**Background**

We supply survey aircraft to mapping and pipeline-inspection firms. They work from farm tracks with a crew of two and one car, and have no runway. They need a battery-powered flying wing with a propeller that carries a colour and a thermal camera for half a working day.

**Goals**

- Fly 3.5 hours at 75 km/h on an average of 210 W, and reach 105 km/h.
- Carry our two camera modules, each 21 x 21 x 17 mm behind its lens. Aim them all round without a limit, and from the horizon to 100° below it, at 100° a second.
- Come down almost vertically on rough ground at no more than 5.5 m/s, with no more than 20 g on the cameras. The descent must also start by itself if the autopilot fails.
- Be rigged and stripped without tools. Any spare wing section must fit any aircraft.

**Constraints**

- Volume: 200 aircraft a year.
- Build cost: up to 12,000 euros each, with tooling up to 40,000 euros in all.
- Take-off mass: 10.5 kg.
- Span: up to 3.6 m. Taken apart, every section fits a case 1.5 m long and 0.65 m wide.
- Manoeuvres: 4 g, with a safety factor of 1.5.
- Launch: our customers' catapult pulls with 1,200 N in total on two round 6 mm horns, 164 mm apart, which leave rearwards.
- Supply: lithium-ion packs of 21.6 V, to suit the chargers in the field.
- Environment: sun, light rain, and −10 to 40 °C.

# The design

## What the brief loads the aircraft with

3.5 h at 210 W is 735 Wh. Two 21.6 V, 20 Ah packs hold 864 Wh and weigh 4.16 kg. With them my mass estimate is 11.4 kg, above the target, so I size every load at 11.4 kg.

- **Manoeuvre:** 4 g x 1.5 = 6 g, or 671 N of lift.
- **Launch:** 1,200 N / 11.4 kg = 10.7 g. Each pack pushes back with about 220 N.
- **Landing:** at 4.7 m/s, ½ x 11.4 x 4.7² = 126 J.

A 3.2 m span on 0.95 m² costs about 1.7 N of induced drag at 75 km/h. A 2.6 m span would cost half as much again.

## Three sections, with the propeller in front

| Choice | Taken | Alternative | Why the alternative loses |
|---|---|---|---|
| Division | 560 mm centre body, two panels | Two halves | Each half is 1.6 m long, over the case, and the joint cuts through the cameras |
| Propeller | Nose, folding | Tail | The catapult horns leave 82 mm off centre, inside a 178 mm disc radius; the parachute also needs the tail |
| Landing | Parachute and two airbags | Parachute and foam feet | 20 g needs at least 56 mm of stroke, and the ball hangs 70 mm below the belly: feet of over 125 mm in the airstream |
| Skins | Formed ASA | Glass laminate | With a thin core, laminate could weigh about half as much, but hand lay-up on nine skins an aircraft works against the cost aim |

The packs lie beside the camera ball, because the heaviest load has to sit near the balance point. The parachute fills the tail.

## Carrying the lift across a joint that latches

A panel has a third of the wing's area, so it lifts 219 N at 6 g. Its centre of area is about 550 mm from the joint: 120 N m.

A carbon joiner, 25 mm outside and 21 mm inside, reaches 200 mm into each side. It slides in a 28 mm sleeve and a beam of the same size. At the joint the joiner sees about 160 MPa (120 N m / 770 mm³). The beam has nearly the same section modulus; the load in its middle depends on how much the bay walls beside it share, and is to be tested. Beyond the sleeve, carbon caps of 12 x 1.5 mm on a plywood web take over, at about 120 MPa near 620 mm from the centreline.

An 8 mm pin, 145 mm behind the joiner, sets the incidence. A stud snaps into a sprung catch, and a button frees it. The wing plug mates in the same push; its socket floats 0.4 mm each way. Pin and stud have only 0.1 mm all round, so for spare panels to fit, all joints must be bonded in a common jig.

## Thin skins that must not drum

ASA stands sun, and 0.8 mm of it is enough if its free fields are narrow. Two extra webs in each panel keep those behind the spar under 75 mm wide beyond the joiner; ahead of it the skin is stiffened by its curve. Glass tape laps the leading edge.

## Drives

| Axis | Needs | Has |
|---|---|---|
| Propeller, 356 mm | About 0.3 N m in cruise (160 W at about 5,600 rpm) | 1.0 N m at the 45 A limit, 1.75 peak |
| Elevon | About 0.2 N m at 105 km/h and 20° (590 x 50 mm surface) | 0.66 N m rated, 2.0 peak |
| Pan, tilt | Small: both axes are balanced | 0.1 and 0.06 N m |
| Parachute latch | 0.04 N m against the 10 N ejector (friction 0.3, arm 14 mm); the pilot chute's spring and the airflow add to it, and are still to be measured | 0.3 N m peak |

The elevon servo gives 1.5 N m. Its 12 mm arm works a 16 mm horn, which raises that to 2.0. Each elevon turns in six bushes on a 3 mm carbon rod. Only the innermost hinge locates it endways.

Pan runs directly on two ball bearings, with a slip ring in the shaft, so it turns endlessly. Tilt travels from 20° up to 115° down, which leaves room to hold the horizon while the wing pitches.

## Getting down

A recovery controller with its own cell turns the latch on command, or when the autopilot's pulses stop. A sprung ejector lifts the hatch's front edge into the airflow. The hatch flies off its open hinges, and a sprung pilot chute pulls out the 2.4 m canopy. The motor controller brakes the propeller so that its blades fold.

Blowers then fill two bags, 280 mm across. Venting at 12 kPa they push with 1,480 N, or 13 g (14 g at 10.5 kg). They use 105 mm of the 120 mm below the fins. Nylon screws let a fin go at 5.8 N m (2 x 230 N x 12.5 mm).

## Materials and processes at 200 a year

| Pieces | Material | Process | What it asks of the shape |
|---|---|---|---|
| Shells, hatches, panel skins | ASA | Vacuum forming, routing | Open, shallow forms; holes cut afterwards |
| Ribs, walls, webs, deck | Plywood, 3 and 6 mm | Laser or router | Flat, with tabs and slots that locate the frame |
| Fins, elevons, tips, brackets, ball shells | PA12 | Powder printing | Hollow parts need powder holes |
| Blades | PA6-GF30 | Injection moulding | Draft, and an evenly cored root |
| Turret mount, pan shaft | Aluminium 6061-T6 | Turning | Bearing seats on one axis |
| Collet, blade carrier | Aluminium 7075-T6 | Turning, milling | Spanner flats, open forks |
| Launch hooks | Stainless steel 304 | Laser | Flat, 3 mm |
| Latch studs, incidence pins | Stainless steel 304 | Turning | Round |
| Seals, pads | Foam | Laser | Flat blanks |

The tooling limit settles the printed parts: about forty different shapes would each need a mould. Only the blade earns one, since it needs a smooth, repeatable aerofoil and a strong glass-filled material.

Motors, servos, carbon sections, autopilot, parachute and packs are bought.

## Wiring

The motor controller is fed by 10 AWG wire through a removable arming plug in the left shoulder, 218 mm behind the propeller disc. The power board makes a separate 6 V rail for each elevon servo, so one stalled servo does not stop the other. Leads follow the walls and the panel's nose.

## Assembly and service

The frame is built up first, with its catches, hooks, airbag tubs, boards and motor, and is then bonded into the lower shell. The turret is built by itself and hung on four rubber dampers, and the upper shell closes the body. The equipment on the deck is unscrewed from above, through the opening of the battery hatch. Two hand knobs free that hatch, which slides 14 mm back and lifts off.

## Check against the brief

| Target | Verdict |
|---|---|
| 3.5 h on 210 W | To be tested: energy suffices in new, warm packs (735 of 864 Wh), but their capacity at −10 °C has to be worked out, and 210 W, less 16 W for electronics, asks a lift-to-drag ratio near 20 at 60% drive efficiency |
| 105 km/h | To be tested; estimated thrust is 15 N even at 120 km/h |
| Camera aim | Both modules fit (43 mm in a shell 48 mm wide inside). Drive range met: endless pan, 20° up to 115° down. Fins, launch hooks, aerial and the propeller's disc cross some views, down to about 25° below the horizon; the buyer has yet to say whether these must be clear, which would take a lower ball |
| 100° a second | Drives rated 120° a second; to be tested with the leads fitted |
| Descent at 5.5 m/s | To be tested; the canopy's rated 4.7 m/s implies a high drag coefficient of 1.8 |
| 20 g | 13 g on landing at 4.7 m/s and 18 g as the canopy opens (4 x 500 N), by calculation; to be tested |
| Descent without autopilot | Provided by the separate controller and cell; to be tested |
| No tools for rigging | Met: latches, knobs, straps and plug |
| Any spare panel fits | To be tested |
| Cost and tooling | Not costed; printed parts and a single injection mould serve them, hand-laid skins will not. The mass calls for just those, so 12,000 and 40,000 euros stay open until both are costed |
| 10.5 kg | **Missed**: estimated 11.4 kg |
| Span 3.6 m | Met: 3.2 m |
| Case 1.5 x 0.65 m | Met: panel 1.34 x 0.55 m with its joiner drawn out, body 0.79 x 0.57 m |
| 4 g with factor 1.5 | To be tested: joiner at about 160 MPa and spar caps at 120 MPa by calculation; beam and bonded joints still open |
| Catapult | Horn spacing met (2 x 82 = 164 mm); 1,200 N pull to be tested |
| 21.6 V packs | Met: 6 cells x 3.6 V |
| Weather | To be tested; the nose inlets let rain in over the power board, which still needs a coating |

The weak spots are my own trades. ASA skins weigh about 1.6 kg (1.0 m² of 0.8 mm and 0.7 m² of 1 mm), and cost roughly 0.8 of the 0.9 kg by which the aircraft is too heavy. Before release they must give way to glass laminate. At half the weight of 0.8 mm ASA a plain laminate is only about 0.24 mm thick (0.43 kg/m² at 1.8 g/cm³), and a quarter as stiff in bending (18 GPa against 2). A lay-up with a thin core has therefore to be worked out at that weight, tested for drumming and costed with its moulds. If it keeps to that weight, the aircraft comes to about 10.6 kg (11.4 - 0.8), so the plywood frame must lose 0.1 kg as well; which ribs and walls can spare it at 6 g and under the catapult's pull has yet to be worked out. The model still has the ASA skins and the heavier frame. The airbags leave only 15 mm above their stroke before the fins touch. At 5.5 m/s they would need at least 126 mm (172 J / (1,480 - 112 N)), so they must vent at a higher pressure or stand taller. Running clearances in the linkage allow about 0.4° of elevon play, which must be checked for flutter.

design.py (build123d, millimetres) builds the pieces and their assembly, and ends with product, the parts list, where each made piece names the folder of its shop programs. Its other words: bodies: what moves as one, the first standing still; joins: how the copies of a body hold; joints: a tree, each at 0 in the pose drawn; stops: copies that meet at the end of a range; loops: pins that close a linkage; followers: pushed along until they touch; springs: their two ends; cables: drawn only; order: each copy with the way it comes from, and how far; show: about six seconds of the product at work; yearly: how many are made in a year; spec: the ratings, loads, sizes and flows of such a product; drives: what moves each axis; balances: it walks, flies, swims or balances; harnesses: wires and cables with their ends, holds and runs, cut to length. Part 1 of 5:

FILE: design.py
"""Battery-powered flying wing for survey work: centre body, two plug-in panels, two fins, folding nose propeller, camera ball and parachute."""
import math
from bisect import bisect
from functools import cache

from build123d import *


# ---------------------------------------------------------------- the wing's form
# x runs along the span and y forward from the trailing edge at the joints; the fins stand on z = 0.
JOINT, SEAM, SEAL_T, TIP, HALF_SPAN = 280, 2, 2.5, 1400, 1600
ROOT = JOINT + SEAM
SHELL, SKIN, BOND = 1.0, 0.8, 0.1  # walls of the centre body and of the panels, and the bond line
TAPE = (25, 0.2)  # glass tape laps the skins' seam along the leading edge
STRAIGHT = 800  # from here to the tip cap the panel is a straight taper
REFLEX = 0.9  # share of the chord at which the mean line dips under it
# Rows of the skins' inner face: x, y of leading and trailing edge, z of both, thickness, camber
WING_ROWS = [
    (0, 612, -100, 231, 198, 114, 13),
    (70, 584, -91, 232, 198, 111, 13),
    (140, 531, -67, 234, 198, 104, 12),
    (210, 480, -35, 236, 199, 93, 10),
    (JOINT, 440, 0, 237, 200, 79, 9),
    (380, 401, 37, 237, 204, 59, 7),
    (480, 371, 57, 235, 209, 44, 6),
    (620, 330, 62, 229, 212, 31, 4),
    (STRAIGHT, 276, 40, 219, 211, 24, 3),
    (TIP, 96, -72, 184, 192, 15, 1),
    (1520, 55, -94, 177, 187, 12, 1),
    (1575, 14, -104, 175, 184, 8, 0),
    (HALF_SPAN, -30, -108, 177, 182, 4, 0),
]
SPANS, *COLUMNS = zip(*WING_ROWS)

# ---------------------------------------------------------------- centre body
PLY, THICK_PLY, SLOT_PLAY, ROUTER_R = 3, 6, 0.2, 1.6
NOSE, THRUST_Z = 560, 231
BEAM_Y, BEAM_Z = 205, 224  # carry-through beam and joiners
JOINER_D, JOINER_WALL, JOINER_REACH, JOINER_STOP, SLEEVE_D, SLEEVE_BORE = 25, 2, 200, 15, 28, 25.1
RIB_FACE = JOINT - THICK_PLY
AFT_WALL_Y, BEAM_WALL_Y, FRONT_WALL_Y = 186.5, 223.5, 398.5  # middle planes of the bay walls
BAY_BACK, BAY_FRONT = BEAM_WALL_Y + PLY / 2, FRONT_WALL_Y - PLY / 2
CHUTE_FRONT, FORE_BAY, FIREWALL_BACK = AFT_WALL_Y - PLY / 2, FRONT_WALL_Y + PLY / 2, NOSE - THICK_PLY
KEEL_X, SIDE_WALL_X, SADDLE_X, OUTER_SADDLE_X = 58.5, 176.5, 60, 166
WALL_TAB, TRAY_TAB, TRAY_TAB_X, SMALL_TAB, DECK_TAB_X = 16, 40, 105, 12, 24
DECK_Z, DECK_HALF, TRAY_Z, LAP_Z = 212, 63, 198, 194  # top faces of deck and trays, and where keels and wall are halved
CABLE_Z, CABLE_SLOT = 246, (15, 9)
LATCH_LEAD_X, SWITCH_LEAD_X, GNSS_LEAD_X = -32, 108, 192
BATTERY_HATCH = [(110, 190), (110, 228), (189, 228), (189, 410), (140, 486), (55, 536)]  # right halves of the outlines
CHUTE_EDGE = 172
CHUTE_HATCH = [(45, -79.5), (150, -20), (150, CHUTE_EDGE)]
HATCH_R, HATCH_GAP, HATCH_LIP, SURROUND_LAP = 14, 0.5, 7, 9
BATTERY_MOUTH = [(182, 235), (182, 408), (135, 481), (53, 529)]
TONGUE_XS, TONGUE_BACK = (32, 112, 168), 11  # where the tongues cross the mouth's front edge, and their middles behind it
TONGUE = [(-7, 0), (-7, -5), (19, -5), (19, -3.8), (12, -1.9), (7, -1.9), (7, 0)]  # its ramp draws the hatch down as it slides home
BAY_STRINGER_AT, BAY_STRINGER_L, BAY_STRINGER_SPLAY = (98, 240), 180, 21  # from a knob to the outer tongue
KNOB_X, KNOB_Y, NUT_PLATE_D, NUT_PLATE_T, KNOB_WASHER = 92, 203, 20, 7, 1  # a rubber washer, squeezed by a fifth, locks each knob
KNOB = [(0, -9), (1.5, -9), (2, -8.5), (2, -2), (1.5, -2), (1.5, 0), (8, 0), (8, 3), (3.5, 7.5), (3.5, 14), (6.5, 17), (6.5, 20), (0, 20)]
COVER_X, COVER_Y, COVER_SIZE, COVER_T = 239, 192, (54, 160), 1.2
AERIAL_SCREWS = [(COVER_X, COVER_Y + side * 73) for side in (-1, 1)]
GNSS_Y, GNSS_SIZE, SHELF_Z = 160, (40, 40, 12), 225
SWITCH_X, SWITCH_D, SWITCH_H, SWITCH_Z = 131, 16, 26, 242
VENT_XS, VENT_Y, VENT = (-38, -24, 24, 38), 500, (40, 8)  # cooling air leaves here
PAD_X, PAD_Y, PAD_SIZE, PAD_R = 125, 335, (100, 30, 15), 2600
# Two airbags, 280 across and 300 high, unfold under the centre of gravity and carry the pads down below the fins
# Venting at 12 kPa they take the landing's 125 J in 105 of stroke (14 g); the fins are 120 away and the ball 225
BAG_AT, BAG_BAY, BAG_TOP, TUB_WALL, TUB_FLANGE = (118, 312), (64, 150), 192, 1.2, 6
BLOWER_AT, BLOWER_D, NOZZLE, NOZZLE_END, BLOWER_LEAD_X = (31, 241, 186), 51, (20, 15), 68, 20  # x of the wheel, y and z of the nozzle
HOOK_X, HOOK_Y, HOOK_Z, HOOK_T, HOOK_HALF = 82, 445, 169, 3, 24  # one each side of the ball, for a catapult's 1200 N; z of the slot, which is lower than the belly behind it
HOOK_BOLTS, HOOK_CHEEK_X = [(HOOK_Y + side * 17, 197) for side in (-1, 1)], HOOK_X - (HOOK_T + THICK_PLY) / 2
ARMING_AT, ARMING_WELL, ARMING_WALL, XT90 = (-222, 424, 244), 36, 1.5, (10, 21)  # floor of the well; outside the propeller's disc and 218 behind it
AERIAL_AT, AERIAL_RAKE, AERIAL_L = (-122, 430), 54, 62

# ---------------------------------------------------------------- fins
FIN_X, FIN_WALL = 270, 0.9
FIN_ROOT, FIN_END = (205, 137, 6, 7), (0, 108, 2, 5)  # z, leading and trailing y, thickness
FIN_CORNER, FIN_ROOM = (20, 40, 2.4), (24, 180)  # the round corner's height, length and loss of thickness; z of the hollow
FOOT_AT, FOOT, FOOT_SEAT, FOOT_PLAY = (260.5, 100), (25, 48, 4.5), 1.5, 0.8
FIN_SCREWS, FIN_SCREW_L = [(0, -16), (0, 16)], 10  # two nylon screws let a fin go at 5.8 N m; flight asks 1.4, and its root bears 13

# ---------------------------------------------------------------- wing joints, inside
PIN_Y, PIN_Z, PIN_D, PIN_HOLE, PIN_THREAD = 60, 206, 8, 8.2, 5
PIN_TAIL = [(0, -13), (2, -13), (2.5, -12.5), (2.5, 0), (7, 0), (7, 1.5), (PIN_D / 2, 1.5)]
INCIDENCE_PIN = [*PIN_TAIL, (PIN_D / 2, 14), (2.5, 18), (0, 18)]
LATCH_STUD = [*PIN_TAIL, (PIN_D / 2, 7.5), (2.5, 7.5), (2.5, 12.4), (PIN_D / 2, 12.4), (PIN_D / 2, 13.6), (1.5, 19), (0, 19)]
CATCH_Y, CATCH_W, CATCH_T, CATCH_STEM, CATCH_PLAY, CATCH_TRAVEL = 240, 16, 4, 10, 0.3, 2
CATCH_X, CATCH_FLOOR, CATCH_SHOULDER, CATCH_TOP = RIB_FACE - (CATCH_PLAY + CATCH_T) / 2, 200, 250, 270.7
CATCH_SPRING = dict(wire=0.5, outer=4, active_coils=14, free_length=22, fitted_length=16)
HOUSING_SCREWS = [(CATCH_Y + 14, 206), (CATCH_Y + 14, 246)]
BUTTON_X, BUTTON_Y, BUTTON_SIZE = 276, 228, (18, 48, 4)
WING_PLUG_Y, WING_PLUG_Z, WING_PLUG_CUT = 330, 236, (20, 11.5)  # cut-out for D-sub 9
SUB_FLANGE, SUB_BODY, SUB_FLOAT, CAGE_T, CAGE_SCREWS, SEAL_W = (30.8, 12.5), (19.2, 10.8), 0.4, 6.5, [(0, -13), (0, 13)], 3

# ---------------------------------------------------------------- panels, inside
SPAR_ROOT_Y, SPAR_TIP_Y, CAP_W, CAP_T = 282, 60, 12, 1.5
RIBS = {"Sleeve rib": (368, THICK_PLY), "Joiner rib": (471, THICK_PLY), "Inner rib": (630, PLY), "Elevon rib": (778, PLY), "Outer rib": (1150, PLY), "Tip rib": (1388, PLY)}  # x, thickness
SPAR_FROM, SPAR_TO, LEAD_AHEAD = ROOT + THICK_PLY, 1391, 22  # the leads run this far ahead of the spar
SPAR_TAB, SPAR_BLOCK_L = 36, 30
SKIN_WEBS, WEB_TO = {"Front skin web": (184, 135), "Rear skin web": (110, 90)}, RIBS["Elevon rib"][0] - PLY / 2  # y at both ends; beyond the joiner they keep the skin's flat fields under 75 wide
TIP_SCREWS = [(TIP - 4.5, 48), (TIP - 4.5, 14)]
ELEVON_SHARE, ELEVON_L, ELEVON_GAP, ELEVON_WALL, ELEVON_THROW = 0.25, 590, 1, 0.9, 20
HINGES, HINGE_ROD_D, HINGE_ROD = {118: 0.3, 318: 2, 518: 2}, 3, (-20.5, 617)  # along the hinge line, with each hinge's end float; the rod pulls out once the tip is unscrewed
BRACKET_T, BUSH_D, BUSH_L, LINK_PIN_D, RUN_PLAY = 3, 4.5, 3, 2, 0.03  # four such plays on the horn's length are 0.4 degrees
SHROUD, REAR_WEB_Y, REAR_WEB, FITTING_T = 5, 11.5, (-22.8, 596.9), 2
LINK, SERVO_Y, SERVO_ARM, HORN = 185, 60, 12, 16  # plane of the linkage, servo shaft ahead of the hinge, both levers
SERVO_CASE, SERVO_SHAFT_IN, SERVO_NECK = (34, 34, 13), 8, 5
SERVO_LUGS, LUG_T = [(-43, 3), (-43, -21), (-1, -21)], 1.5  # from the servo arm's hub
SERVO_BAY, SERVO_WINDOW, SERVO_FRAME = (LINK - 21, SERVO_Y - 9), (54, 38), (70, 43)
COVER_SCREWS = [(SERVO_BAY[0] + a, SERVO_BAY[1] + b) for a in (-31, 31) for b in (-15, 15)]
CLEVIS_L, PUSHROD_L, LEAD_CROSSING = 22, 30, 880
LAMP_AT, LAMP_HOLE, PLUG_HOLE = (1196, 120), 6, 7
PLUGS, PITOT_AT = [(382, 300), (-382, 300), (-458, 300)], (-484, 315)
PITOT_D, PITOT_DROP, SENSOR, SENSOR_AT = 6, 26, (16, 30, 10), (-302, 372)  # the sensor comes out through the root rib's window

# ---------------------------------------------------------------- propeller drive, behind the blade
MOTOR_D, MOTOR_L, MOTOR_BASE, MOTOR_PCD, SHAFT_D, SHAFT_L = 50, 58, 9, 30, 6, 20
CROSS_T, CROSS_BOLTS = 3, [(x, z) for x in (-32, 32) for z in (-13, 13)]
COLLET_Y, COLLET_D, COLLET_L, COLLET_THREAD, COLLET_BORE, SLIT = NOSE + CROSS_T + MOTOR_L + 3, 8, 38, 14, 20, (0.8, 16)
COLLET = [(0, 0), (6, 0), (6, 1), (COLLET_D / 2, 11), (COLLET_D / 2, COLLET_L - 1), (3, COLLET_L), (0, COLLET_L)]
COLLET_FLATS = (6, 4)  # across, long: a spanner holds the collet while its nut is drawn up
DRIVE_CONE = [(5.8, 2), (10, 2), (10, 11.5), (9.5, 12), (4.2, 12), (4.2, 10)]
CARRIER, CARRIER_Z, PIVOT_R, ROOT_W, ROOT_R, FORK_PLAY = (70, 15, 12), 18, 30, 8, 5, 0.3  # folding blade root: 8 wide, M3 pivot
PIVOT_HOLE, FORK_R, SPINNER_SEAT, BLADE_FOLD = 3.2, 1.6, COLLET_L + 15, (-3, 73)
PIVOT_D, PIVOT_L, PIVOT_SHANK = 3, 20, 14  # the bolt is plain through the blade and into the far cheek
PROP_D, PROP_PITCH, PROP_POSE = 356, 254, 22  # 14 x 10 inches; degrees from upright
BLADE_CAMBER = 0.045  # 46 N standing on full packs, 15 N at 120 km/h
BLADE_ROWS = [(38, 7.6, 0, 5.5, 0.1), (58, 15, 0, 4.6, 0.8), (78, 18.5, 0, 3.8, 1), (98, 19.5, 0.5, 3.2, 1), (118, 18.5, 3, 2.8, 1), (138, 16.5, 7, 2.4, 1), (158, 13.5, 12, 2, 1), (PROP_D / 2, 6, 19, 1.4, 1)]  # radius, width, sweep, thickness, share of the pitch
COWL_END, COWL_WALL, COWL_SCREW_X, COWL_SEAT, INLET_X, MOTOR_LEAD_X = 627, 1.4, 78, 3.5, 42, 54
SPINNER_R, SPINNER_L, SPINNER_WALL, SPINNER_Z = 30, 55, 1.4, COWL_END + 1.5 - COLLET_Y

# ---------------------------------------------------------------- turret, from the middle of the ball
BALL_Y, BALL_Z, BALL_R, BALL_WALL, BALL_GAP = 340, 154, 50, 1.6, 1
WELL_R = BALL_R + 2
DRUM_HALF, DRUM_SPLIT, DRUM_FACE, DRUM_SCREW_Z = 26, 13, 45, 34
YOKE_TOP, YOKE_BROW, YOKE_PCD, YOKE_SCREWS = 62, 26, 60, [(-38, 56), (38, 56)]
TILT_RANGE, TILT_D, TILT_L, TILT_ROTOR_L, TILT_PCD = (-115, 20), 35, 17, 10, 14
WINDOW_X, WINDOW_D, CAMERA, PLATE_T = 11, 17, (21, 21, 17), 1.5
CAMERA_SCREWS = [(-7, 8), (7, -8)]
HEAD_SOCKETS = [(-8, -12, 7), (8, 12, 7), (0, 0, 9)]  # x, y, width: colour camera, thermal camera, tilt leads
POSTS, POST_L, HEAD_BOARD = [(-13, 20), (13, -20)], 30, (34, 48, 1.6)
PAN_BORE, FLANGE_Z, FLANGE_T, FLANGE_PCD, MOUNT_R, MOUNT_TOP, CAP_PCD = 10, 69, 4, 62, 26, 95, 46
STACK_Z, UPPER_BEARING_Z, CAP_TOP, SHAFT_TOP, BRIDGE_Z = 82, 96.5, 98, 111, 112
PRESS, WAVE_H, DRIVER_HOLE = 0.005, 0.8, 6.2  # the bearing seats' interference, on the radius; working height of the preload spring
PAN_SHAFT = [(PAN_BORE / 2, YOKE_TOP), (34, YOKE_TOP), (34, 65), (11.5, 65), (11.5, FLANGE_Z), (10 + PRESS, FLANGE_Z), (10 + PRESS, 81.5), (9.5, STACK_Z), (8.485, STACK_Z),
             (8.485, 96), (8.2, UPPER_BEARING_Z), (7.5 + PRESS, UPPER_BEARING_Z), (7.5 + PRESS, 101), (7.5, 101.5), (7.5, SHAFT_TOP - 0.8), (6.7, SHAFT_TOP), (PAN_BORE / 2, SHAFT_TOP)]  # seats: 6804, rotor, 6802, M15 x 1
MOUNT_OUTSIDE = [(35, FLANGE_Z), (35, FLANGE_Z + FLANGE_T), (MOUNT_R, FLANGE_Z + FLANGE_T), (MOUNT_R, MOUNT_TOP - 0.5), (MOUNT_R - 0.5, MOUNT_TOP)]
MOUNT_MOTOR_BORE = [(20.525, MOUNT_TOP), (20.025, MOUNT_TOP - 0.5), (20.025, STACK_Z), (19, STACK_Z), (19, 77.5), (14.5, 77.5)]
MOUNT_BEARING_BORE = [(14.5, 76), (16 - PRESS, 76), (16 - PRESS, FLANGE_Z + 0.5), (16.5, FLANGE_Z)]
CAP_OUTSIDE = [(19.7, 94), (20, 94.3), (20, MOUNT_TOP), (MOUNT_R, MOUNT_TOP), (MOUNT_R, CAP_TOP), (13.5, CAP_TOP), (13.5, 101)]
CAP_BORE = [(12.4, 101), (12.01, 100.6), (12.01, UPPER_BEARING_Z - WAVE_H), (9.8, UPPER_BEARING_Z - WAVE_H), (9.8, 94)]  # the 6802 slides in it, on the wave spring
IDLER_STUB = [(3.5, 0), (4.6, 0), (5 + PRESS, 0.4), (5 + PRESS, 6), (6, 6), (6, 7), (9, 7), (9, 8.5), (6, 8.5), (6, 11), (3.5, 11)]  # seat: 6800
TILT_SLEEVE = [(9.8, 0), (10.5, 0), (10.5, 6.5), (8.5, 6.5), (8.5, 5), (9.5 - PRESS, 5), (9.5 - PRESS, 0.3)]  # seat: 6800
SINK_R, SINK_STEM_R, SINK_FOOT, SINK_SEAT, SINK_PAD = 20, 8, 27.9, 44.4, 1  # back from the middle of the ball
WEIGHT_D, WEIGHT_L, WEIGHTS = 12, 22, [(-36, -18), (-36, 18)]  # brass, against the tilt motor: the turret is balanced about pan
PEG_R, PEG_ANGLE, PEG_D = 30, -75, 5  # the tilt stop, which saves the leads when the ball is turned by hand
PAN_LEAD_R, PAN_LEAD_HOLE, SLIP_RING_D, SLIP_RING_L, SLIP_RING_END, TIE_BAR = 16.5, 5, 8, 24, 84, (-39, 24)
DAMPER, DAMPER_PITCH, CARRIER_PLATE_T = 15, 92, 2

# ---------------------------------------------------------------- parachute and equipment
HATCH_HINGE_X, HATCH_HINGE_Y, KNUCKLE_R, LEAF, LEAF_T = 27, -80, 2.5, (12, 9), 3.2  # the knuckles stand 0.8 clear of both skins
RELEASE_Y, RELEASE_Z, RELEASE_EARS, RELEASE_REACH, RELEASE_ARM_Z = 164, 234, (-8.6, 19.2), 14, 13.5
PACK_FRONT, HOOK_BACK = 136, RELEASE_Y - RELEASE_REACH - 5
HATCH_RIB_Y, CHUTE_STRINGER_X, STRINGER_H = HOOK_BACK - BOND - PLY / 2, 70, 5
RELEASE_SCREWS, RELEASE_TURN, RELEASE_PLATE = [(-7, 204), (24, 204)], 80, 3
RECOVERY_AT, RECOVERY = (-49, 208), (48, 32, 16)  # on the aft wall
ANCHOR_X, ANCHOR_T, EYE, EYE_R = 92, 14, (156, 228), 9  # the bridle's rear legs take 500 N each as the canopy opens
FRONT_ANCHOR_AT, FRONT_ANCHOR, FAIRLEAD_D, ANCHOR_PIN_Z = (211, 387), (20, 30, 44), 15, -14  # its front legs take as much
LEG_NOTCH, LEG_X = (CHUTE_HATCH[1][0], 150), 201  # they leave the bay here, and pass outboard of the battery hatch
PILOT_CHUTE_Y, PILOT_CHUTE, GROUND_RELEASE, GROUND_RELEASE_Z = 62, (90, 22), (56, 14, 14), 222
LANYARD_X, LANYARD_Z = -13, 243  # ties the thrown hatch to the pilot chute
EJECTOR_AT, EJECTOR_FLOOR, EJECTOR_TOP, EJECTOR_TRAVEL = (40, 155), 205, 251, 10
EJECTOR_SPRING = dict(wire=0.8, outer=9, active_coils=10, free_length=40, fitted_length=24)
BATTERY, BATTERY_X, BATTERY_Y, STRAP = (110, 146, 65), 121, 319, (25, 1.5)  # 6S5P of 21700 cells
BOARD_T, BOARD_R, SPACER, BOARD_HOLE, AUTOPILOT = 1.6, 3, 5, 3.2, (38, 38, 22)
DATA_AERIAL, DATA_AERIAL_AT = (80, 9, 1), (-130, 269)
BOARD_Z = DECK_Z + SPACER
CARRIER_BOARD, CARRIER_BOARD_Y, CARRIER_BOARD_HOLES = (104, 52), 257, (94, 42)
POWER_BOARD, POWER_BOARD_Y, POWER_BOARD_HOLES = (110, 80), 448, (100, 70)
VOLTS, XT60_AT, POWER_PADS = 21.6, (38.6, -20), {"J3": (5, 33, "VBAT"), "J4": (-7, 33, "GND")}
TRUNK = "+5V GND +6V_L GND +6V_R VOLTS AMPS THROTTLE TX RX CAN_H CAN_L"
POWER_SOCKETS = {  # x, y, turn, JST series, nets
    "J5": (26, -34.5, 0, "XH", TRUNK),
    "J6": (-49, 16, 90, "PH", "+12V GND TX RX ETH_P ETH_N"),
    "J7": (48, 16, 90, "PH", "+12V_T GND CAN_H CAN_L ETH_P ETH_N"),
    "J8": (40, 33, 0, "PH", "THROTTLE GND"),
}
CARRIER_SOCKETS = {
    "J1": (46, 0, 270, "XH", TRUNK),
    "J2": (-46, 0, 90, "XH", "LEFT +6V_L GND +6V_LAMP LAMP +5V_AIR SDA SCL GND"),
    "J3": (36, -12, 90, "XH", "RIGHT +6V_R GND +6V_LAMP LAMP"),
    "J4": (28, -10, 90, "PH", "+5V_GNSS GNSS_TX GNSS_RX GND"),
    "J5": (-30, -19, 0, "PH", "LATCH +6V_CHARGE GND"),
    "J6": (24, -21, 0, "PH", "SAFE GND"),
}
UNITS = {"Motor controller": ((0, 522), (56, 32, 14)), "Radio": ((-96, 474), (50, 34, 16)), "Turret controller": ((96, 474), (46, 34, 10))}  # place on the deck, size
STOP_XS, STOP_H, COAX_HOLE = (ANCHOR_X, 164), 38, (-112, 440)  # the stops stand before the beam's anchors and saddles
STOP_L = BATTERY_Y - BATTERY[1] / 2 - BAY_BACK
EAR, EAR_T, TIE_MOUNT = 4, 2, (10, 4)
M2_HOLE, M3_HOLE, M4_HOLE, PILOT_SMALL, PILOT = 2.4, 3.4, 4.5, 1.7, 2.3
TEE_HOLE = {3: 4.2, 4: 5.5}  # for tee nuts M3 and M4


# ================================================================ the wing's surface
@cache
def slopes(column):
    """Slopes of a spline through one column of the rows: level on the centreline, straight along the elevon."""
    gaps = [b - a for a, b in zip(SPANS, SPANS[1:])]
    rates = [(b - a) / gap for a, b, gap in zip(column, column[1:], gaps)]
    out, straight = [0, *rates[1:], 1.3 * rates[-1]], SPANS.index(STRAIGHT)
    out[straight + 1] = rates[straight]
    for k in [k for k in range(1, len(gaps)) if k - straight not in (0, 1)] * 30:
        out[k] = (gaps[k] * (3 * rates[k - 1] - out[k - 1]) + gaps[k - 1] * (3 * rates[k] - out[k + 1])) / (2 * (gaps[k - 1] + gaps[k]))
    return out


@cache
def station(x):
    """The row at any x."""
    k = min(bisect(SPANS, abs(x)), len(SPANS) - 1) - 1
    gap = SPANS[k + 1] - SPANS[k]
    t = (abs(x) - SPANS[k]) / gap
    return [c[k] + t * t * (3 - 2 * t) * (c[k + 1] - c[k]) + gap * t * (1 - t) * ((1 - t) * slopes(c)[k] - t * slopes(c)[k + 1]) for c in COLUMNS]


def half_thickness(s):
    """The NACA four-digit form at the share s of the chord, for a thickness of 1."""
    return 5 * (0.2969 * math.sqrt(s) - 0.126 * s - 0.3516 * s**2 + 0.2843 * s**3 - 0.1036 * s**4)


def foil(x, u):
    """A point of the skins' inner face; u is 0 at the leading edge, and 1 or -1 at the trailing edge above or below."""
    y0, y1, z0, z1, thick, camber = station(x)
    s = u * u
    mean = camber * 7 * s * (1 - s) * (1 - s / REFLEX)
    return y0 + (y1 - y0) * s, z0 + (z1 - z0) * s + mean + math.copysign(thick * half_thickness(s), u)


def skin_point(x, u, lift=0.0):
    """The same point, lifted outward square to the skin and kept in its section; the trailing edge is trimmed upright."""
    (y, z), (yu, zu), (yv, zv), (yx, zx) = foil(x, u), foil(x, min(u + 1e-5, 1)), foil(x, max(u - 1e-5, -1)), foil(x + 0.01, u)
    run = math.hypot(yu - yv, zu - zv)
    ny, nz = (zu - zv) / run, (yv - yu) / run
    lift *= math.hypot(1, ((yx - y) * ny + (zx - z) * nz) / 0.01)
    return x, y + lift * ny * (1 - u**6), z + lift * nz


def share(x, y, side, lift=0.0):
    """The u of the place above (side 1) or below (side -1) a point of the plan."""
    low, high = 0.0, 1.0
    for _ in range(26):
        mid = (low + high) / 2
        low, high = (mid, high) if skin_point(x, side * mid, lift)[1] > y else (low, mid)
    return side * low


def height(x, y, side, lift=0.0):
    return skin_point(x, share(x, y, side, lift), lift)[2]


def steps(first, last, count):
    return [first + (last - first) * k / count for k in range(count + 1)]


def stations(x0, x1):
    return steps(x0, x1, min(max(round(abs(x1 - x0) / 12), 6), 60))


def curve(points):
    return Edge.make_spline([Vector(p) for p in points], parameters=list(range(len(points))))


def strip(one, other):
    """The closed outline between two rows of points."""
    return Wire([curve(one), Edge.make_line(one[-1], other[-1]), curve(other[::-1]), Edge.make_line(other[0], one[0])])


@cache
def layer(x0, x1, side, inner, outer, u0=0.0, u1=1.0):
    """The upper or lower skin between two lifts."""
    us = [side * u for u in steps(u0, u1, 24)]
    return Solid.make_loft([strip(*([skin_point(x, u, lift) for u in us] for lift in (outer, inner))) for x in stations(x0, x1)])


@cache
def wing_solid(x0, x1, lift, u1=1.0):
    """The whole section, out to a lift and back to u1."""
    return Solid.make_loft([section(x, lift, u1) for x in stations(x0, x1)])


def section(x, lift, u1=1.0):
    points = [skin_point(x, u, lift) for u in steps(-u1, u1, 48)]
    return Wire([curve(points), Edge.make_line(points[-1], points[0])])


def on_skin(x, y, side, lift):
    """A place on the skin, with z pointing out of it."""
    here, across, ahead = (Vector(x + a, y + b, height(x + a, y + b, side, lift)) for a, b in ((0, 0), (0.5, 0), (0, 0.5)))
    return Location(Plane(here, x_dir=across - here, z_dir=(across - here).cross(ahead - here) * side))


def inside(places, side, lift=-BOND):
    """How far a square-cut edge over these places of the plan may reach toward a skin."""
    return side * min(side * height(x, y, side, lift) for x, y in places)


def plate_face(marks, places, top=-BOND, bottom=-BOND):
    """The outline of an upright plate between the skins; places(mark) gives both faces of the plate at a mark along it."""
    upper, lower = ([Vector(m, inside(places(m), side, lift)) for m in marks] for side, lift in ((1, top), (-1, bottom)))
    return Face(Wire([Edge.make_spline(lower), Edge.make_line(lower[-1], upper[-1]), Edge.make_spline(upper[::-1]), Edge.make_line(upper[0], lower[0])]))


def rib_face(x, thick, back=None, front=None, lift=-BOND):
    faces = (x - thick / 2, x + thick / 2)
    nose, tail = min(station(f)[0] for f in faces), max(station(f)[1] for f in faces)
    back, front = tail + 16 if back is None else back, front or nose - 2
    return plate_face([nose - r * r for r in steps(math.sqrt(nose - back), math.sqrt(nose - front), 24)], lambda y: [(f, y) for f in faces], lift, lift)


def wall_face(y, thick, half, top=-BOND):
    return plate_face([half * math.sin(a) for a in steps(-math.pi / 2, math.pi / 2, 30)], lambda x: [(x, y - thick / 2), (x, y + thick / 2)], top)


def middle(x, y):
    return (height(x, y, 1) + height(x, y, -1)) / 2


def depth(x, y):
    return height(x, y, 1) - height(x, y, -1)


def slope(x, y, side):
    """Degrees by which a skin rises forward."""
    return math.degrees(math.atan(height(x, y + 0.5, side) - height(x, y - 0.5, side)))


def lean(x, y, side):
    """Degrees by which a skin falls to the right."""
    return math.degrees(math.atan(height(x - 0.5, y, side) - height(x + 0.5, y, side)))


def plan(half, grow=0.0, radius=HATCH_R):
    """A symmetric outline in plan with round corners."""
    with BuildSketch() as outline:
        Polygon(*half, *[(-x, y) for x, y in half[::-1]], align=None)
        fillet(outline.vertices(), radius)
        if grow:
            offset(amount=grow)
    return outline.sketch


def spar_y(x):
    return SPAR_ROOT_Y + (SPAR_TIP_Y - SPAR_ROOT_Y) * (abs(x) - ROOT) / (TIP - ROOT)


def web_y(name, x):
    first, last = SKIN_WEBS[name]
    return first + (last - first) * (x - SPAR_FROM) / (WEB_TO - SPAR_FROM)


def web_place(name):
    """x runs along a skin web from the root rib, and y up."""
    first, last = SKIN_WEBS[name]
    return Pos(SPAR_FROM, first) * Rot(0, 0, math.degrees(math.atan2(last - first, WEB_TO - SPAR_FROM))) * wall_at(0)


def hinge_point(x):
    y = station(x)[1] + ELEVON_SHARE * (station(x)[0] - station(x)[1])
    return Vector(x, y, middle(x, y))


def lead_point(x, above=10):
    """Where the leads run in the nose of a panel."""
    y = spar_y(x) + LEAD_AHEAD
    return [x, y, min(middle(x, y), height(x, y, -1) + above)]


def at(place, x=0.0, y=0.0, z=0.0):
    return list((place * Pos(x, y, z)).position)


def way(place, x=0.0, y=0.0, z=0.0):
    return list((place * Pos(x, y, z)).position - place.position)


def left(place, flip="x"):
    """The mirror image of a place, for a piece that is mirrored or symmetric in its own x, y or z."""
    frame = Plane(place)
    origin, x_dir, z_dir = (Vector(-v.X, v.Y, v.Z) for v in (frame.origin, frame.x_dir, frame.z_dir))
    return Location(Plane(origin, x_dir=-x_dir if flip == "x" else x_dir, z_dir=-z_dir if flip == "z" else z_dir))


def pair(*places, flip="x"):
    """Places on the right, then their images on the left."""
    return [*places, *(left(p, flip) for p in places)]


def circle(pcd, count=4, start=45):
    return [(pcd / 2 * math.cos(a), pcd / 2 * math.sin(a)) for a in (math.radians(start + 360 * k / count) for k in range(count))]


def corners(width, length):
    return [(a * width / 2, b * length / 2) for a in (-1, 1) for b in (-1, 1)]


def rib_at(x):
    return Location(Plane.YZ.offset(x))


def wall_at(y):
    return Location(Plane.XZ.offset(-y))


# Frames of the sub-assemblies
UP, SKY, FLIP = (0, 0, 1), 400, Rot(180, 0, 0)
SPAR_COS = math.cos(math.atan2(SPAR_TIP_Y - SPAR_ROOT_Y, TIP - ROOT))
SPAR = Location(Plane((ROOT, SPAR_ROOT_Y, 0), x_dir=(TIP - ROOT, SPAR_TIP_Y - SPAR_ROOT_Y, 0), z_dir=(SPAR_TIP_Y - SPAR_ROOT_Y, ROOT - TIP, 0)))
HINGE_WAY = (hinge_point(TIP) - hinge_point(STRAIGHT)).normalized()
HINGE = Location(Plane(hinge_point(STRAIGHT), x_dir=HINGE_WAY, z_dir=HINGE_WAY.cross(Vector(0, 1, 0.025))))  # x outboard on the hinge, y forward in the wing
SERVO = HINGE * Pos(LINK, SERVO_Y, 0)
LINKAGE = HINGE * rib_at(LINK)
PUSHROD = LINKAGE * Pos(0, -HORN, 0) * Rot(0, 0, math.degrees(math.atan2(HORN - SERVO_ARM, SERVO_Y)))
PIN_TO_PIN = math.hypot(HORN - SERVO_ARM, SERVO_Y)
FIREWALL = Pos(0, NOSE, THRUST_Z) * Rot(-90, 0, 0)  # z forward
HUB = Pos(0, COLLET_Y, THRUST_Z) * Rot(-90, 0, 0) * Rot(0, 0, -90 - PROP_POSE)
BLADES = [HUB * Rot(0, 0, turn) * Pos(PIVOT_R, 0, CARRIER_Z) for turn in (0, 180)]
BALL = Pos(0, BALL_Y, BALL_Z)
CAMERA_PLANE = Pos(0, DRUM_SPLIT, 0) * Rot(-90, 0, 0)  # z along the view
RELEASE = Pos(0, RELEASE_Y, RELEASE_Z)
HATCH_HINGE = Pos(HATCH_HINGE_X, HATCH_HINGE_Y, height(HATCH_HINGE_X, HATCH_HINGE_Y, 1, SHELL + BOND)) * Rot(slope(HATCH_HINGE_X, HATCH_HINGE_Y, 1), 0, 0) * Pos(0, 0, LEAF_T)
BAY_STRINGER = Pos(*BAY_STRINGER_AT) * Rot(0, 0, -BAY_STRINGER_SPLAY) * rib_at(0)  # x along it, y up
SADDLE_TOP = Pos(0, BEAM_Y, height(OUTER_SADDLE_X, BEAM_Y, 1)) * Rot(slope(OUTER_SADDLE_X, BEAM_Y, 1), 0, 0)
FIN_SHOE = Pos(*FOOT_AT, height(*FOOT_AT, -1, -3 * BOND)) * Rot(slope(*FOOT_AT, -1), 0, 0)
FIN_FOOT = FIN_SHOE * Pos(0, 0, FOOT_SEAT)  # z up, from the face between foot and shoe
FAIRLEAD = Pos(*FRONT_ANCHOR_AT, height(*FRONT_ANCHOR_AT, 1)) * Rot(0, lean(*FRONT_ANCHOR_AT, 1), 0)
WING_SOCKET = rib_at(RIB_FACE) * Pos(WING_PLUG_Y, WING_PLUG_Z)
PILOT_POCKET, SENSOR_SEAT = on_skin(0, PILOT_CHUTE_Y, 1, -0.7) * FLIP, on_skin(*SENSOR_AT, -1, -0.35) * FLIP


def hinge_height(s, y, side, lift):
    """The height of a skin in the hinge's frame."""
    z = 0.0
    for _ in range(2):
        px, py, pz = at(HINGE, s, y, z)
        z += height(px, py, side, lift) - pz
    return z


def cover_screws(lift):
    return [on_skin(*at(HINGE, s, y, hinge_height(s, y, -1, 0))[:2], -1, 0) * Pos(0, 0, lift) for s, y in COVER_SCREWS]


def aerial_screws(lift):
    return [on_skin(x, y, 1, SHELL / 2) * Pos(0, 0, lift - SHELL / 2) for x, y in AERIAL_SCREWS]


def tongue_seats():
    """Under the right half of the battery hatch, each square to the stretch of the front lip that it reaches under."""
    seats = []
    for (x0, y0), (x1, y1) in zip(BATTERY_MOUTH, [*BATTERY_MOUTH[1:], (0, BATTERY_MOUTH[-1][1])]):
        for x in [x for x in TONGUE_XS if x1 < x < x0]:
            rise = (y0 - y1) / (x0 - x1)
            square = Rot(0, 0, math.degrees(math.atan(rise)))
            seats.append(on_skin(*at(Pos(x, y1 + rise * (x - x1)) * square, y=-TONGUE_BACK)[:2], 1, -3 * BOND) * square)
    return seats


def tip_screws(lift, sides=(1, -1)):
    return [on_skin(x, y, side, SKIN / 2) * Pos(0, 0, lift - SKIN / 2) for side in sides for x, y in TIP_SCREWS]


def bush_seats():
    """The middles of the bushes on both sides of each hinge, along the hinge line."""
    return [s + side * ((BRACKET_T + BUSH_L) / 2 + play) for s, play in HINGES.items() for side in (-1, 1)]


def mirrored(x, y):
    return [(x, y), (-x, y)]


def turned(profile):
    """A solid of revolution about z through (radius, z) points."""
    return Solid.revolve(Face(Wire.make_polygon([(r, 0, z) for r, z in profile])), 360, Axis.Z)


def rod(d, z0, z1, x=0.0, y=0.0):
    return Solid.make_cylinder(d / 2, z1 - z0, Plane((x, y, z0)))


def block(x0, x1, y0, y1, z0, z1):
    return Solid.make_box(x1 - x0, y1 - y0, z1 - z0, Plane((x0, y0, z0)))


def other_hand(piece):
    with BuildPart() as image:
        add(piece.mirror(Plane.YZ))
    return image.part


# ================================================================ centre body: shells and hatches
def make_upper_shell():
    with BuildPart() as shell:
        add(layer(-JOINT, JOINT, 1, 0, SHELL))
        with BuildSketch():
            add([plan(BATTERY_HATCH, HATCH_GAP), plan(CHUTE_HATCH, HATCH_GAP)])
            with Locations((0, NOSE)):
                Rectangle(SKY, SKY, align=(Align.CENTER, Align.MIN))
            with Locations((CATCH_X, CATCH_Y), (-CATCH_X, CATCH_Y)):
                RectangleRounded(CATCH_T + 2, CATCH_STEM + 3, 2)
            with Locations((OUTER_SADDLE_X, BEAM_Y), (-OUTER_SADDLE_X, BEAM_Y), *AERIAL_SCREWS):
                Circle(M3_HOLE / 2)
            with Locations((SWITCH_X, BEAM_Y)):
                Circle(SWITCH_D / 2 + 0.4)
            with Locations(*mirrored(*FRONT_ANCHOR_AT)):
                Circle(FAIRLEAD_D / 2 + 0.4)
            with Locations(ARMING_AT[:2]):
                Circle(ARMING_WELL / 2)
            with Locations((COVER_X, GNSS_Y - 4)):
                RectangleRounded(GNSS_SIZE[0] + 4, GNSS_SIZE[1] + 14, 5)
        extrude(amount=SKY, mode=Mode.SUBTRACT)
    return shell.part


def make_lower_shell():
    with BuildPart() as shell:
        add(layer(-JOINT, JOINT, -1, 0, SHELL))
        with BuildSketch():
            with Locations((0, NOSE)):
                Rectangle(SKY, SKY, align=(Align.CENTER, Align.MIN))
            with Locations((0, BALL_Y)):
                Circle(WELL_R)
            with Locations(*mirrored(*FOOT_AT)):
                RectangleRounded(FOOT[0] + 2 * FOOT_PLAY, FOOT[1] + 2 * FOOT_PLAY, 4)
            with Locations(*mirrored(*BAG_AT)):
                RectangleRounded(*BAG_BAY, HATCH_R)
            with Locations(*[(x, VENT_Y) for x in VENT_XS]):
                SlotOverall(*VENT, rotation=90)
            with Locations(*mirrored(HOOK_X, HOOK_Y)):
                SlotOverall(2 * HOOK_HALF + 6, HOOK_T + 1, rotation=90)
            with Locations(AERIAL_AT):
                Circle(3.5)
        extrude(amount=SKY, mode=Mode.SUBTRACT)
    return shell.part


def make_hatch_surround():
    """One doubler under both openings; its lips carry the hatches."""
    with BuildPart() as surround:
        add(layer(-210, 210, 1, -BOND - SHELL, -BOND, 0.15))
        with BuildSketch() as rim:
            add([plan(BATTERY_HATCH, SURROUND_LAP), plan(CHUTE_HATCH, SURROUND_LAP)])
            with Locations((0, BATTERY_HATCH[0][1])):
                Rectangle(2 * (BATTERY_HATCH[0][0] + SURROUND_LAP), 2 * HATCH_R)
            fillet([v for v in rim.vertices() if abs(abs(v.X) - BATTERY_HATCH[0][0] - SURROUND_LAP) < 0.01 and v.Y < BATTERY_HATCH[0][1]], 3)
            add([plan(BATTERY_MOUTH, radius=HATCH_LIP), plan(CHUTE_HATCH, -HATCH_LIP)], mode=Mode.SUBTRACT)
            with Locations((KNOB_X, KNOB_Y), (-KNOB_X, KNOB_Y)):
                Circle(2.6, mode=Mode.SUBTRACT)
            with Locations((0, CHUTE_EDGE + HATCH_GAP)):  # the latch servo lifts out here
                RectangleRounded(64, 20, 3, align=(Align.CENTER, Align.MAX), mode=Mode.SUBTRACT)
            with Locations((0, LEG_NOTCH[1])):
                SlotOverall(2 * LEG_NOTCH[0], 8, mode=Mode.SUBTRACT)
        extrude(amount=SKY, mode=Mode.INTERSECT)
    return surround.part


def make_battery_hatch():
    with BuildPart() as hatch:
        add(layer(-210, 210, 1, -BOND, SHELL - BOND, 0.15))
        with BuildSketch():
            add(plan(BATTERY_HATCH))
            with Locations((KNOB_X, KNOB_Y), (-KNOB_X, KNOB_Y)):
                Circle(M4_HOLE / 2, mode=Mode.SUBTRACT)
        extrude(amount=SKY, mode=Mode.INTERSECT)
    return hatch.part


def make_parachute_hatch():
    with BuildPart() as hatch:
        add(layer(-210, 210, 1, -BOND, SHELL - BOND, 0.15))
        with BuildSketch():
            add(plan(CHUTE_HATCH))
            with Locations(*mirrored(*LEG_NOTCH)):  # let the bridle's front legs out
                Circle(4, mode=Mode.SUBTRACT)
        extrude(amount=SKY, mode=Mode.INTERSECT)
    return hatch.part


def stiffener(first, last, deep, places, ends=PLY):
    """The outline of a strip that is bonded on edge under a hatch, deepest in its middle."""
    upper = [(m, inside(places(m), 1, -2 * BOND), 0) for m in steps(first, last, 12)]
    lower = [(m, z - ends - 4 * (deep - ends) * t * (1 - t), 0) for (m, z, _), t in zip(upper, steps(0, 1, 12))]
    return Face(strip(lower, upper))


def make_hatch_rib():
    back = HATCH_RIB_Y - PLY / 2
    with BuildPart() as rib:
        with BuildSketch():
            add(stiffener(-138, 138, 16, lambda x: [(x, back)], ends=5))
            with Locations((0, height(CHUTE_STRINGER_X, back, 1))), GridLocations(2 * CHUTE_STRINGER_X, 0, 2, 1):
                Rectangle(PLY + SLOT_PLAY, 2 * (STRINGER_H + 2 * SLOT_PLAY), mode=Mode.SUBTRACT)
            with Locations((LANYARD_X, LANYARD_Z)):
                Circle(M3_HOLE / 2, mode=Mode.SUBTRACT)
        extrude(amount=PLY / 2, both=True)
    return rib.part


def make_chute_stringer():
    with BuildPart() as stringer:
        extrude(stiffener(-50, HATCH_RIB_Y + PLY, STRINGER_H, lambda y: [(CHUTE_STRINGER_X + side * PLY / 2, y) for side in (-1, 1)], STRINGER_H), PLY / 2, both=True)
    return stringer.part


def make_bay_stringer():
    with BuildPart() as stringer:
        extrude(stiffener(0, BAY_STRINGER_L, 10, lambda s: [at(BAY_STRINGER, s, 0, side * PLY / 2)[:2] for side in (-1, 1)]), PLY / 2, both=True)
    return stringer.part


def make_hatch_tongue():
    """Bonded under the battery hatch; it reaches under the front lip, and holds the edge down against the wing's suction."""
    with BuildPart() as tongue:
        with BuildSketch(Plane.YZ):
            Polygon(*TONGUE, align=None)
        extrude(amount=6, both=True)
    return tongue.part


def make_hatch_knob():
    with BuildPart() as knob:
        add(turned(KNOB))
    return knob.part


def make_nut_plate():
    with BuildPart() as plate:
        Cylinder(NUT_PLATE_D / 2, 2, align=(Align.CENTER, Align.CENTER, Align.MAX))
        Cylinder(5.5, NUT_PLATE_T, align=(Align.CENTER, Align.CENTER, Align.MAX))
        Hole(2.5)  # heat-set insert M4
    return plate.part


def make_aerial_cover():
    """The pale cover over the satellite receiver."""
    with BuildPart() as cover:
        add(layer(200, JOINT, 1, SHELL + 0.03, SHELL + COVER_T, 0.5))
        with BuildSketch():
            with Locations((COVER_X, COVER_Y)):
                RectangleRounded(*COVER_SIZE, 8)
        extrude(amount=SKY, mode=Mode.INTERSECT)
        add([place * rod(M2_HOLE, 0, 4) for place in aerial_screws(0)], mode=Mode.SUBTRACT)
    return cover.part


def make_cover_boss():
    """Bonded under the upper shell for a screw of the aerial cover."""
    with BuildPart() as boss:
        Cylinder(6, 8, align=(Align.CENTER, Align.CENTER, Align.MAX))
        Hole(PILOT_SMALL / 2)
    return boss.part


@cache
def nose_ring(y, lift):
    """Points round the body's cross-section near the nose."""
    low, high = 0.0, JOINT
    for _ in range(24):
        mid = (low + high) / 2
        low, high = (mid, high) if skin_point(mid, 0, lift)[1] > y else (low, mid)
    return [Vector(low * math.cos(a), y, height(low * math.cos(a), y, 1 if a < math.pi else -1, lift)) for a in steps(0, math.tau, 40)[:-1]]


def cowl_body(wall):
    """Blends the body's section at the firewall into the spinner's circle."""
    run, rings, radius = COWL_END - NOSE, [], SPINNER_R - wall
    for t in steps(0, 1, 8):
        ring = []
        for start, before, a in zip(nose_ring(NOSE, SHELL - wall), nose_ring(NOSE - 1, SHELL - wall), steps(0, math.tau, 40)):
            out = Vector(math.cos(a), 0, math.sin(a))
            end, onward = Vector(0, COWL_END, THRUST_Z) + out * radius, Vector(0, 1, 0) - out * (0.05 + 0.35 * out.X**2)
            ring.append(start + (end - start) * (t * t * (3 - 2 * t)) + ((start - before) * (1 - t) - onward * t) * (run * t * (1 - t)))
        rings.append(Wire([Edge.make_spline(ring, periodic=True, parameters=list(range(len(ring) + 1)))]))
    return Solid.make_loft(rings)


def make_cowl():
    bosses = [FIREWALL * rod(9, -1, 40, x) for x in (-COWL_SCREW_X, COWL_SCREW_X)]
    with BuildPart() as cowl:
        add(cowl_body(0))
        add(cowl_body(COWL_WALL).cut(*bosses), mode=Mode.SUBTRACT)
        with BuildSketch(Plane(FIREWALL)):
            with Locations((INLET_X, 0), (-INLET_X, 0)):
                SlotOverall(24, 10, rotation=90)
        extrude(amount=COWL_END - NOSE, mode=Mode.SUBTRACT)
        add([FIREWALL * rod(d, start, 40, x) for x in (-COWL_SCREW_X, COWL_SCREW_X) for d, start in ((M3_HOLE, 0), (6.2, COWL_SEAT))], mode=Mode.SUBTRACT)
    return cowl.part


def fin_row(z, rounding=0.0):
    _, nose, tail, thick = (a + (b - a) * z / FIN_ROOT[0] for a, b in zip(FIN_END, FIN_ROOT))
    return z, nose - rounding * FIN_CORNER[1], tail, thick - rounding * FIN_CORNER[2]


def fin_body(rows, wall=0.0):
    """The fin's blade, or with a wall the room inside it."""
    rings = []
    for z, nose, tail, thick in rows:
        us = steps(0.28, 0.78, 8) if wall else steps(0, 1, 12)
        sides = [[(FIN_X + side * ((thick - 0.3) * half_thickness(u * u) + 0.5 * u * u - wall), nose + (tail - nose) * u * u, z) for u in us] for side in (1, -1)]
        rings.append(strip(*sides) if wall else Wire([curve(sides[0][:0:-1] + sides[1]), Edge.make_line(sides[1][-1], sides[0][-1])]))
    return Solid.make_loft(rings)


@cache
def make_right_fin():
    width, length, thick = FOOT
    with BuildPart() as fin:
        add(fin_body([fin_row(z) for z in (FIN_CORNER[0], FIN_ROOT[0])]))
        add(fin_body([fin_row(FIN_CORNER[0] * (1 - math.sin(a) / math.sin(1.3)), (1 - math.cos(a)) / (1 - math.cos(1.3))) for a in steps(0, 1.3, 6)]))
        add(fin_body([fin_row(z) for z in FIN_ROOM], FIN_WALL), mode=Mode.SUBTRACT)
        add(layer(250, 290, -1, -30, SHELL + BOND, 0.7), mode=Mode.SUBTRACT)
        with BuildSketch(Plane(FIN_FOOT)):
            RectangleRounded(width, length, 3)
        extrude(amount=-thick)
        add([rod(4, 170, SKY, FIN_X, y) for y in (96, 103)], mode=Mode.SUBTRACT)  # powder escapes here
        add([FIN_FOOT * rod(M3_HOLE, -thick, 0, *p) for p in FIN_SCREWS], mode=Mode.SUBTRACT)
    return fin.part


def make_left_fin():
    return other_hand(make_right_fin())


def make_fin_shoe():
    """Bonded into the corner between belly and joint rib; the fin's flat foot is screwed into its recess from below."""
    rib, (inboard, half) = RIB_FACE - FOOT_AT[0], (size / 2 + FOOT_PLAY for size in FOOT[:2])
    with BuildPart() as shoe:
        add([block(-inboard - 4, rib, -half - 4, half + 4, -5, FOOT_SEAT + 2.5), block(rib - 2, rib, -half - 4, half + 4, 0, 16)])
        add([block(-5, rib, y - 5, y + 5, 0, FOOT_SEAT + 7) for _, y in FIN_SCREWS])
        split(bisect_by=Plane(Rot(0, lean(*FOOT_AT, -1), 0)), keep=Keep.TOP)
        add(block(-inboard, rib, -half, half, -5, FOOT_SEAT), mode=Mode.SUBTRACT)
        add([rod(4, 0, FOOT_SEAT + 7, *p) for p in FIN_SCREWS], mode=Mode.SUBTRACT)  # heat-set inserts M3
    return shoe.part


def make_landing_pad():
    """A foam strip that follows the belly; z points away from the shell. It is the airbag's sole, and goes down with it."""
    length, width, thick = PAD_SIZE
    with BuildPart() as pad:
        with BuildSketch(Plane.XZ):
            with Locations((0, -PAD_R)):
                Circle(PAD_R + thick)
                Circle(PAD_R, mode=Mode.SUBTRACT)
        extrude(amount=width, both=True)
        with BuildSketch():
            SlotOverall(length, width)
        extrude(amount=2 * thick, both=True, mode=Mode.INTERSECT)
    return pad.part


def bag_outline(grow):
    with BuildSketch() as outline:
        with Locations(BAG_AT):
            RectangleRounded(BAG_BAY[0] + 2 * grow, BAG_BAY[1] + 2 * grow, HATCH_R + grow)
    return outline.sketch

@cache
def make_right_airbag_tub():
    """Closes the belly over the packed bag, leads the blower's air into it, and bears on the battery tray."""
    (x, y), (_, duct_y, duct_z), (wide, high) = BAG_AT, BLOWER_AT, NOZZLE
    keel, wall, duct = KEEL_X + PLY / 2, x - BAG_BAY[0] / 2, Pos(0, duct_y, duct_z)
    with BuildPart() as tub:
        extrude(bag_outline(TUB_FLANGE), BAG_TOP, UP)
        add(wing_solid(40, 180, -BOND - TUB_WALL), mode=Mode.SUBTRACT)
        extrude(bag_outline(TUB_WALL), BAG_TOP + TUB_WALL, UP)
        add([block(x - 28, x + 28, y + a - 3, y + a + 3, BAG_TOP, TRAY_Z - PLY) for a in (-68, -12, 68)])
        add(duct * block(keel, wall + HATCH_R + TUB_WALL, -wide / 2 - TUB_WALL - BOND, wide / 2 + TUB_WALL + BOND, -high / 2 - TUB_WALL - BOND, high / 2 + TUB_WALL + BOND))
        add(wing_solid(40, 180, -BOND), mode=Mode.INTERSECT)
        extrude(bag_outline(0), BAG_TOP, UP, mode=Mode.SUBTRACT)
        add(duct * block(0, wall + HATCH_R, -wide / 2 - BOND, wide / 2 + BOND, -high / 2 - BOND, high / 2 + BOND), mode=Mode.SUBTRACT)
    return tub.part


def make_left_airbag_tub():
    return other_hand(make_right_airbag_tub())


def make_launch_hook():
    """Open to the rear: the shuttle's two horns leave straight aft, either side of the ball. Its rear rests bear on the belly under the beam."""
    with BuildPart() as hook:
        with BuildSketch() as side:
            with Locations((HOOK_Y, HOOK_Z)):
                Polygon((-HOOK_HALF, 35), (-HOOK_HALF, 4), (3, 4), (3, -4), (-14, -4), (-14, -10), (10, -10), (HOOK_HALF, 12), (HOOK_HALF, 35), align=None)
            fillet(side.vertices(), 2.5)
            with Locations(*HOOK_BOLTS):
                Circle(M4_HOLE / 2, mode=Mode.SUBTRACT)
        extrude(amount=HOOK_T / 2, both=True)
    return hook.part


def make_arming_well():
    """Bonded to the front wall and under the shell; the plug stands in it with a finger's room on both sides."""
    floor, outer = Pos(*ARMING_AT), ARMING_WELL + 2 * ARMING_WALL
    with BuildPart() as well:
        add((floor * rod(outer + 8, 0, 60)).cut(wing_solid(-260, -180, -BOND - ARMING_WALL)))
        add([floor * rod(outer, -2, 60), floor * block(-12, 12, FORE_BAY - ARMING_AT[1], -12, 12, 60), floor * block(-7, 7, -12.5, 12.5, -10, 0)])
        add(wing_solid(-260, -180, -BOND), mode=Mode.INTERSECT)
        add(floor * rod(ARMING_WELL, 0, 60), mode=Mode.SUBTRACT)
        with Locations(floor):
            Box(XT90[0] + 2 * BOND, XT90[1] + 2 * BOND, 30, mode=Mode.SUBTRACT)  # XT90 socket
    return well.part


# ================================================================ centre body: frame
# Flat pieces lie in their own XY plane, half their thickness to each side.
def rib_windows(x, spans, rim=10):
    """Lightening holes between pairs of y."""
    with BuildSketch() as windows:
        for back, front in spans:
            Polygon(*[(y, height(x, y, side) - side * rim) for y, side in ((back, -1), (front, -1), (front, 1), (back, 1))], align=None)
        fillet(windows.vertices(), min(6, min(depth(x, y) for span in spans for y in span) / 2 - rim - 0.5))
    return windows.sketch


def wall_windows(spans, low, high):
    """Lightening holes on both sides, between pairs of x."""
    with BuildSketch() as windows:
        for start, end in spans:
            with Locations(*[(side * (start + end) / 2, (low + high) / 2) for side in (1, -1)]):
                RectangleRounded(end - start, high - low, 6)
    return windows.sketch


def wall_blank(y):
    """A bay wall from rib to rib, with its tabs, stepped down under the hatch surround."""
    with BuildSketch() as wall:
        add(wall_face(y, PLY, RIB_FACE))
        with Locations((0, BEAM_Z)):
            Rectangle(2 * (BATTERY_HATCH[2][0] + SURROUND_LAP + 2) if y > BEAM_Y else 2 * SWITCH_X, SKY, align=(Align.CENTER, Align.MIN), mode=Mode.SUBTRACT)
        add(wall_face(y, PLY, RIB_FACE, -2 * BOND - SHELL) & Pos(0, BEAM_Z + SKY / 2 - 1) * Face.make_rect(2 * RIB_FACE - 20, SKY))
        with Locations((0, BEAM_Z)):
            Rectangle(2 * JOINT, WALL_TAB)
    return wall.sketch


def make_joint_rib():
    x = JOINT - THICK_PLY / 2
    with BuildPart() as rib:
        with BuildSketch():
            add(rib_face(x, THICK_PLY))
            add(rib_windows(x, [(134, 174), (268, 308), (352, 386)]), mode=Mode.SUBTRACT)
            with Locations((BEAM_Y, BEAM_Z)):
                Circle(SLEEVE_D / 2 + BOND, mode=Mode.SUBTRACT)
            with Locations((PIN_Y, PIN_Z), (CATCH_Y, BEAM_Z)):
                Circle(PIN_HOLE / 2, mode=Mode.SUBTRACT)
            with Locations(*[(y, BEAM_Z) for y in (AFT_WALL_Y, BEAM_WALL_Y, FRONT_WALL_Y)]):
                SlotCenterToCenter(WALL_TAB, PLY + SLOT_PLAY, rotation=90, mode=Mode.SUBTRACT)
            with Locations((WING_PLUG_Y, WING_PLUG_Z)):
                RectangleRounded(*WING_PLUG_CUT, ROUTER_R, mode=Mode.SUBTRACT)
            with Locations(*HOUSING_SCREWS, *[(WING_PLUG_Y + y, WING_PLUG_Z + z) for y, z in CAGE_SCREWS]):
                Circle(M3_HOLE / 2, mode=Mode.SUBTRACT)
        extrude(amount=THICK_PLY / 2, both=True)
    return rib.part
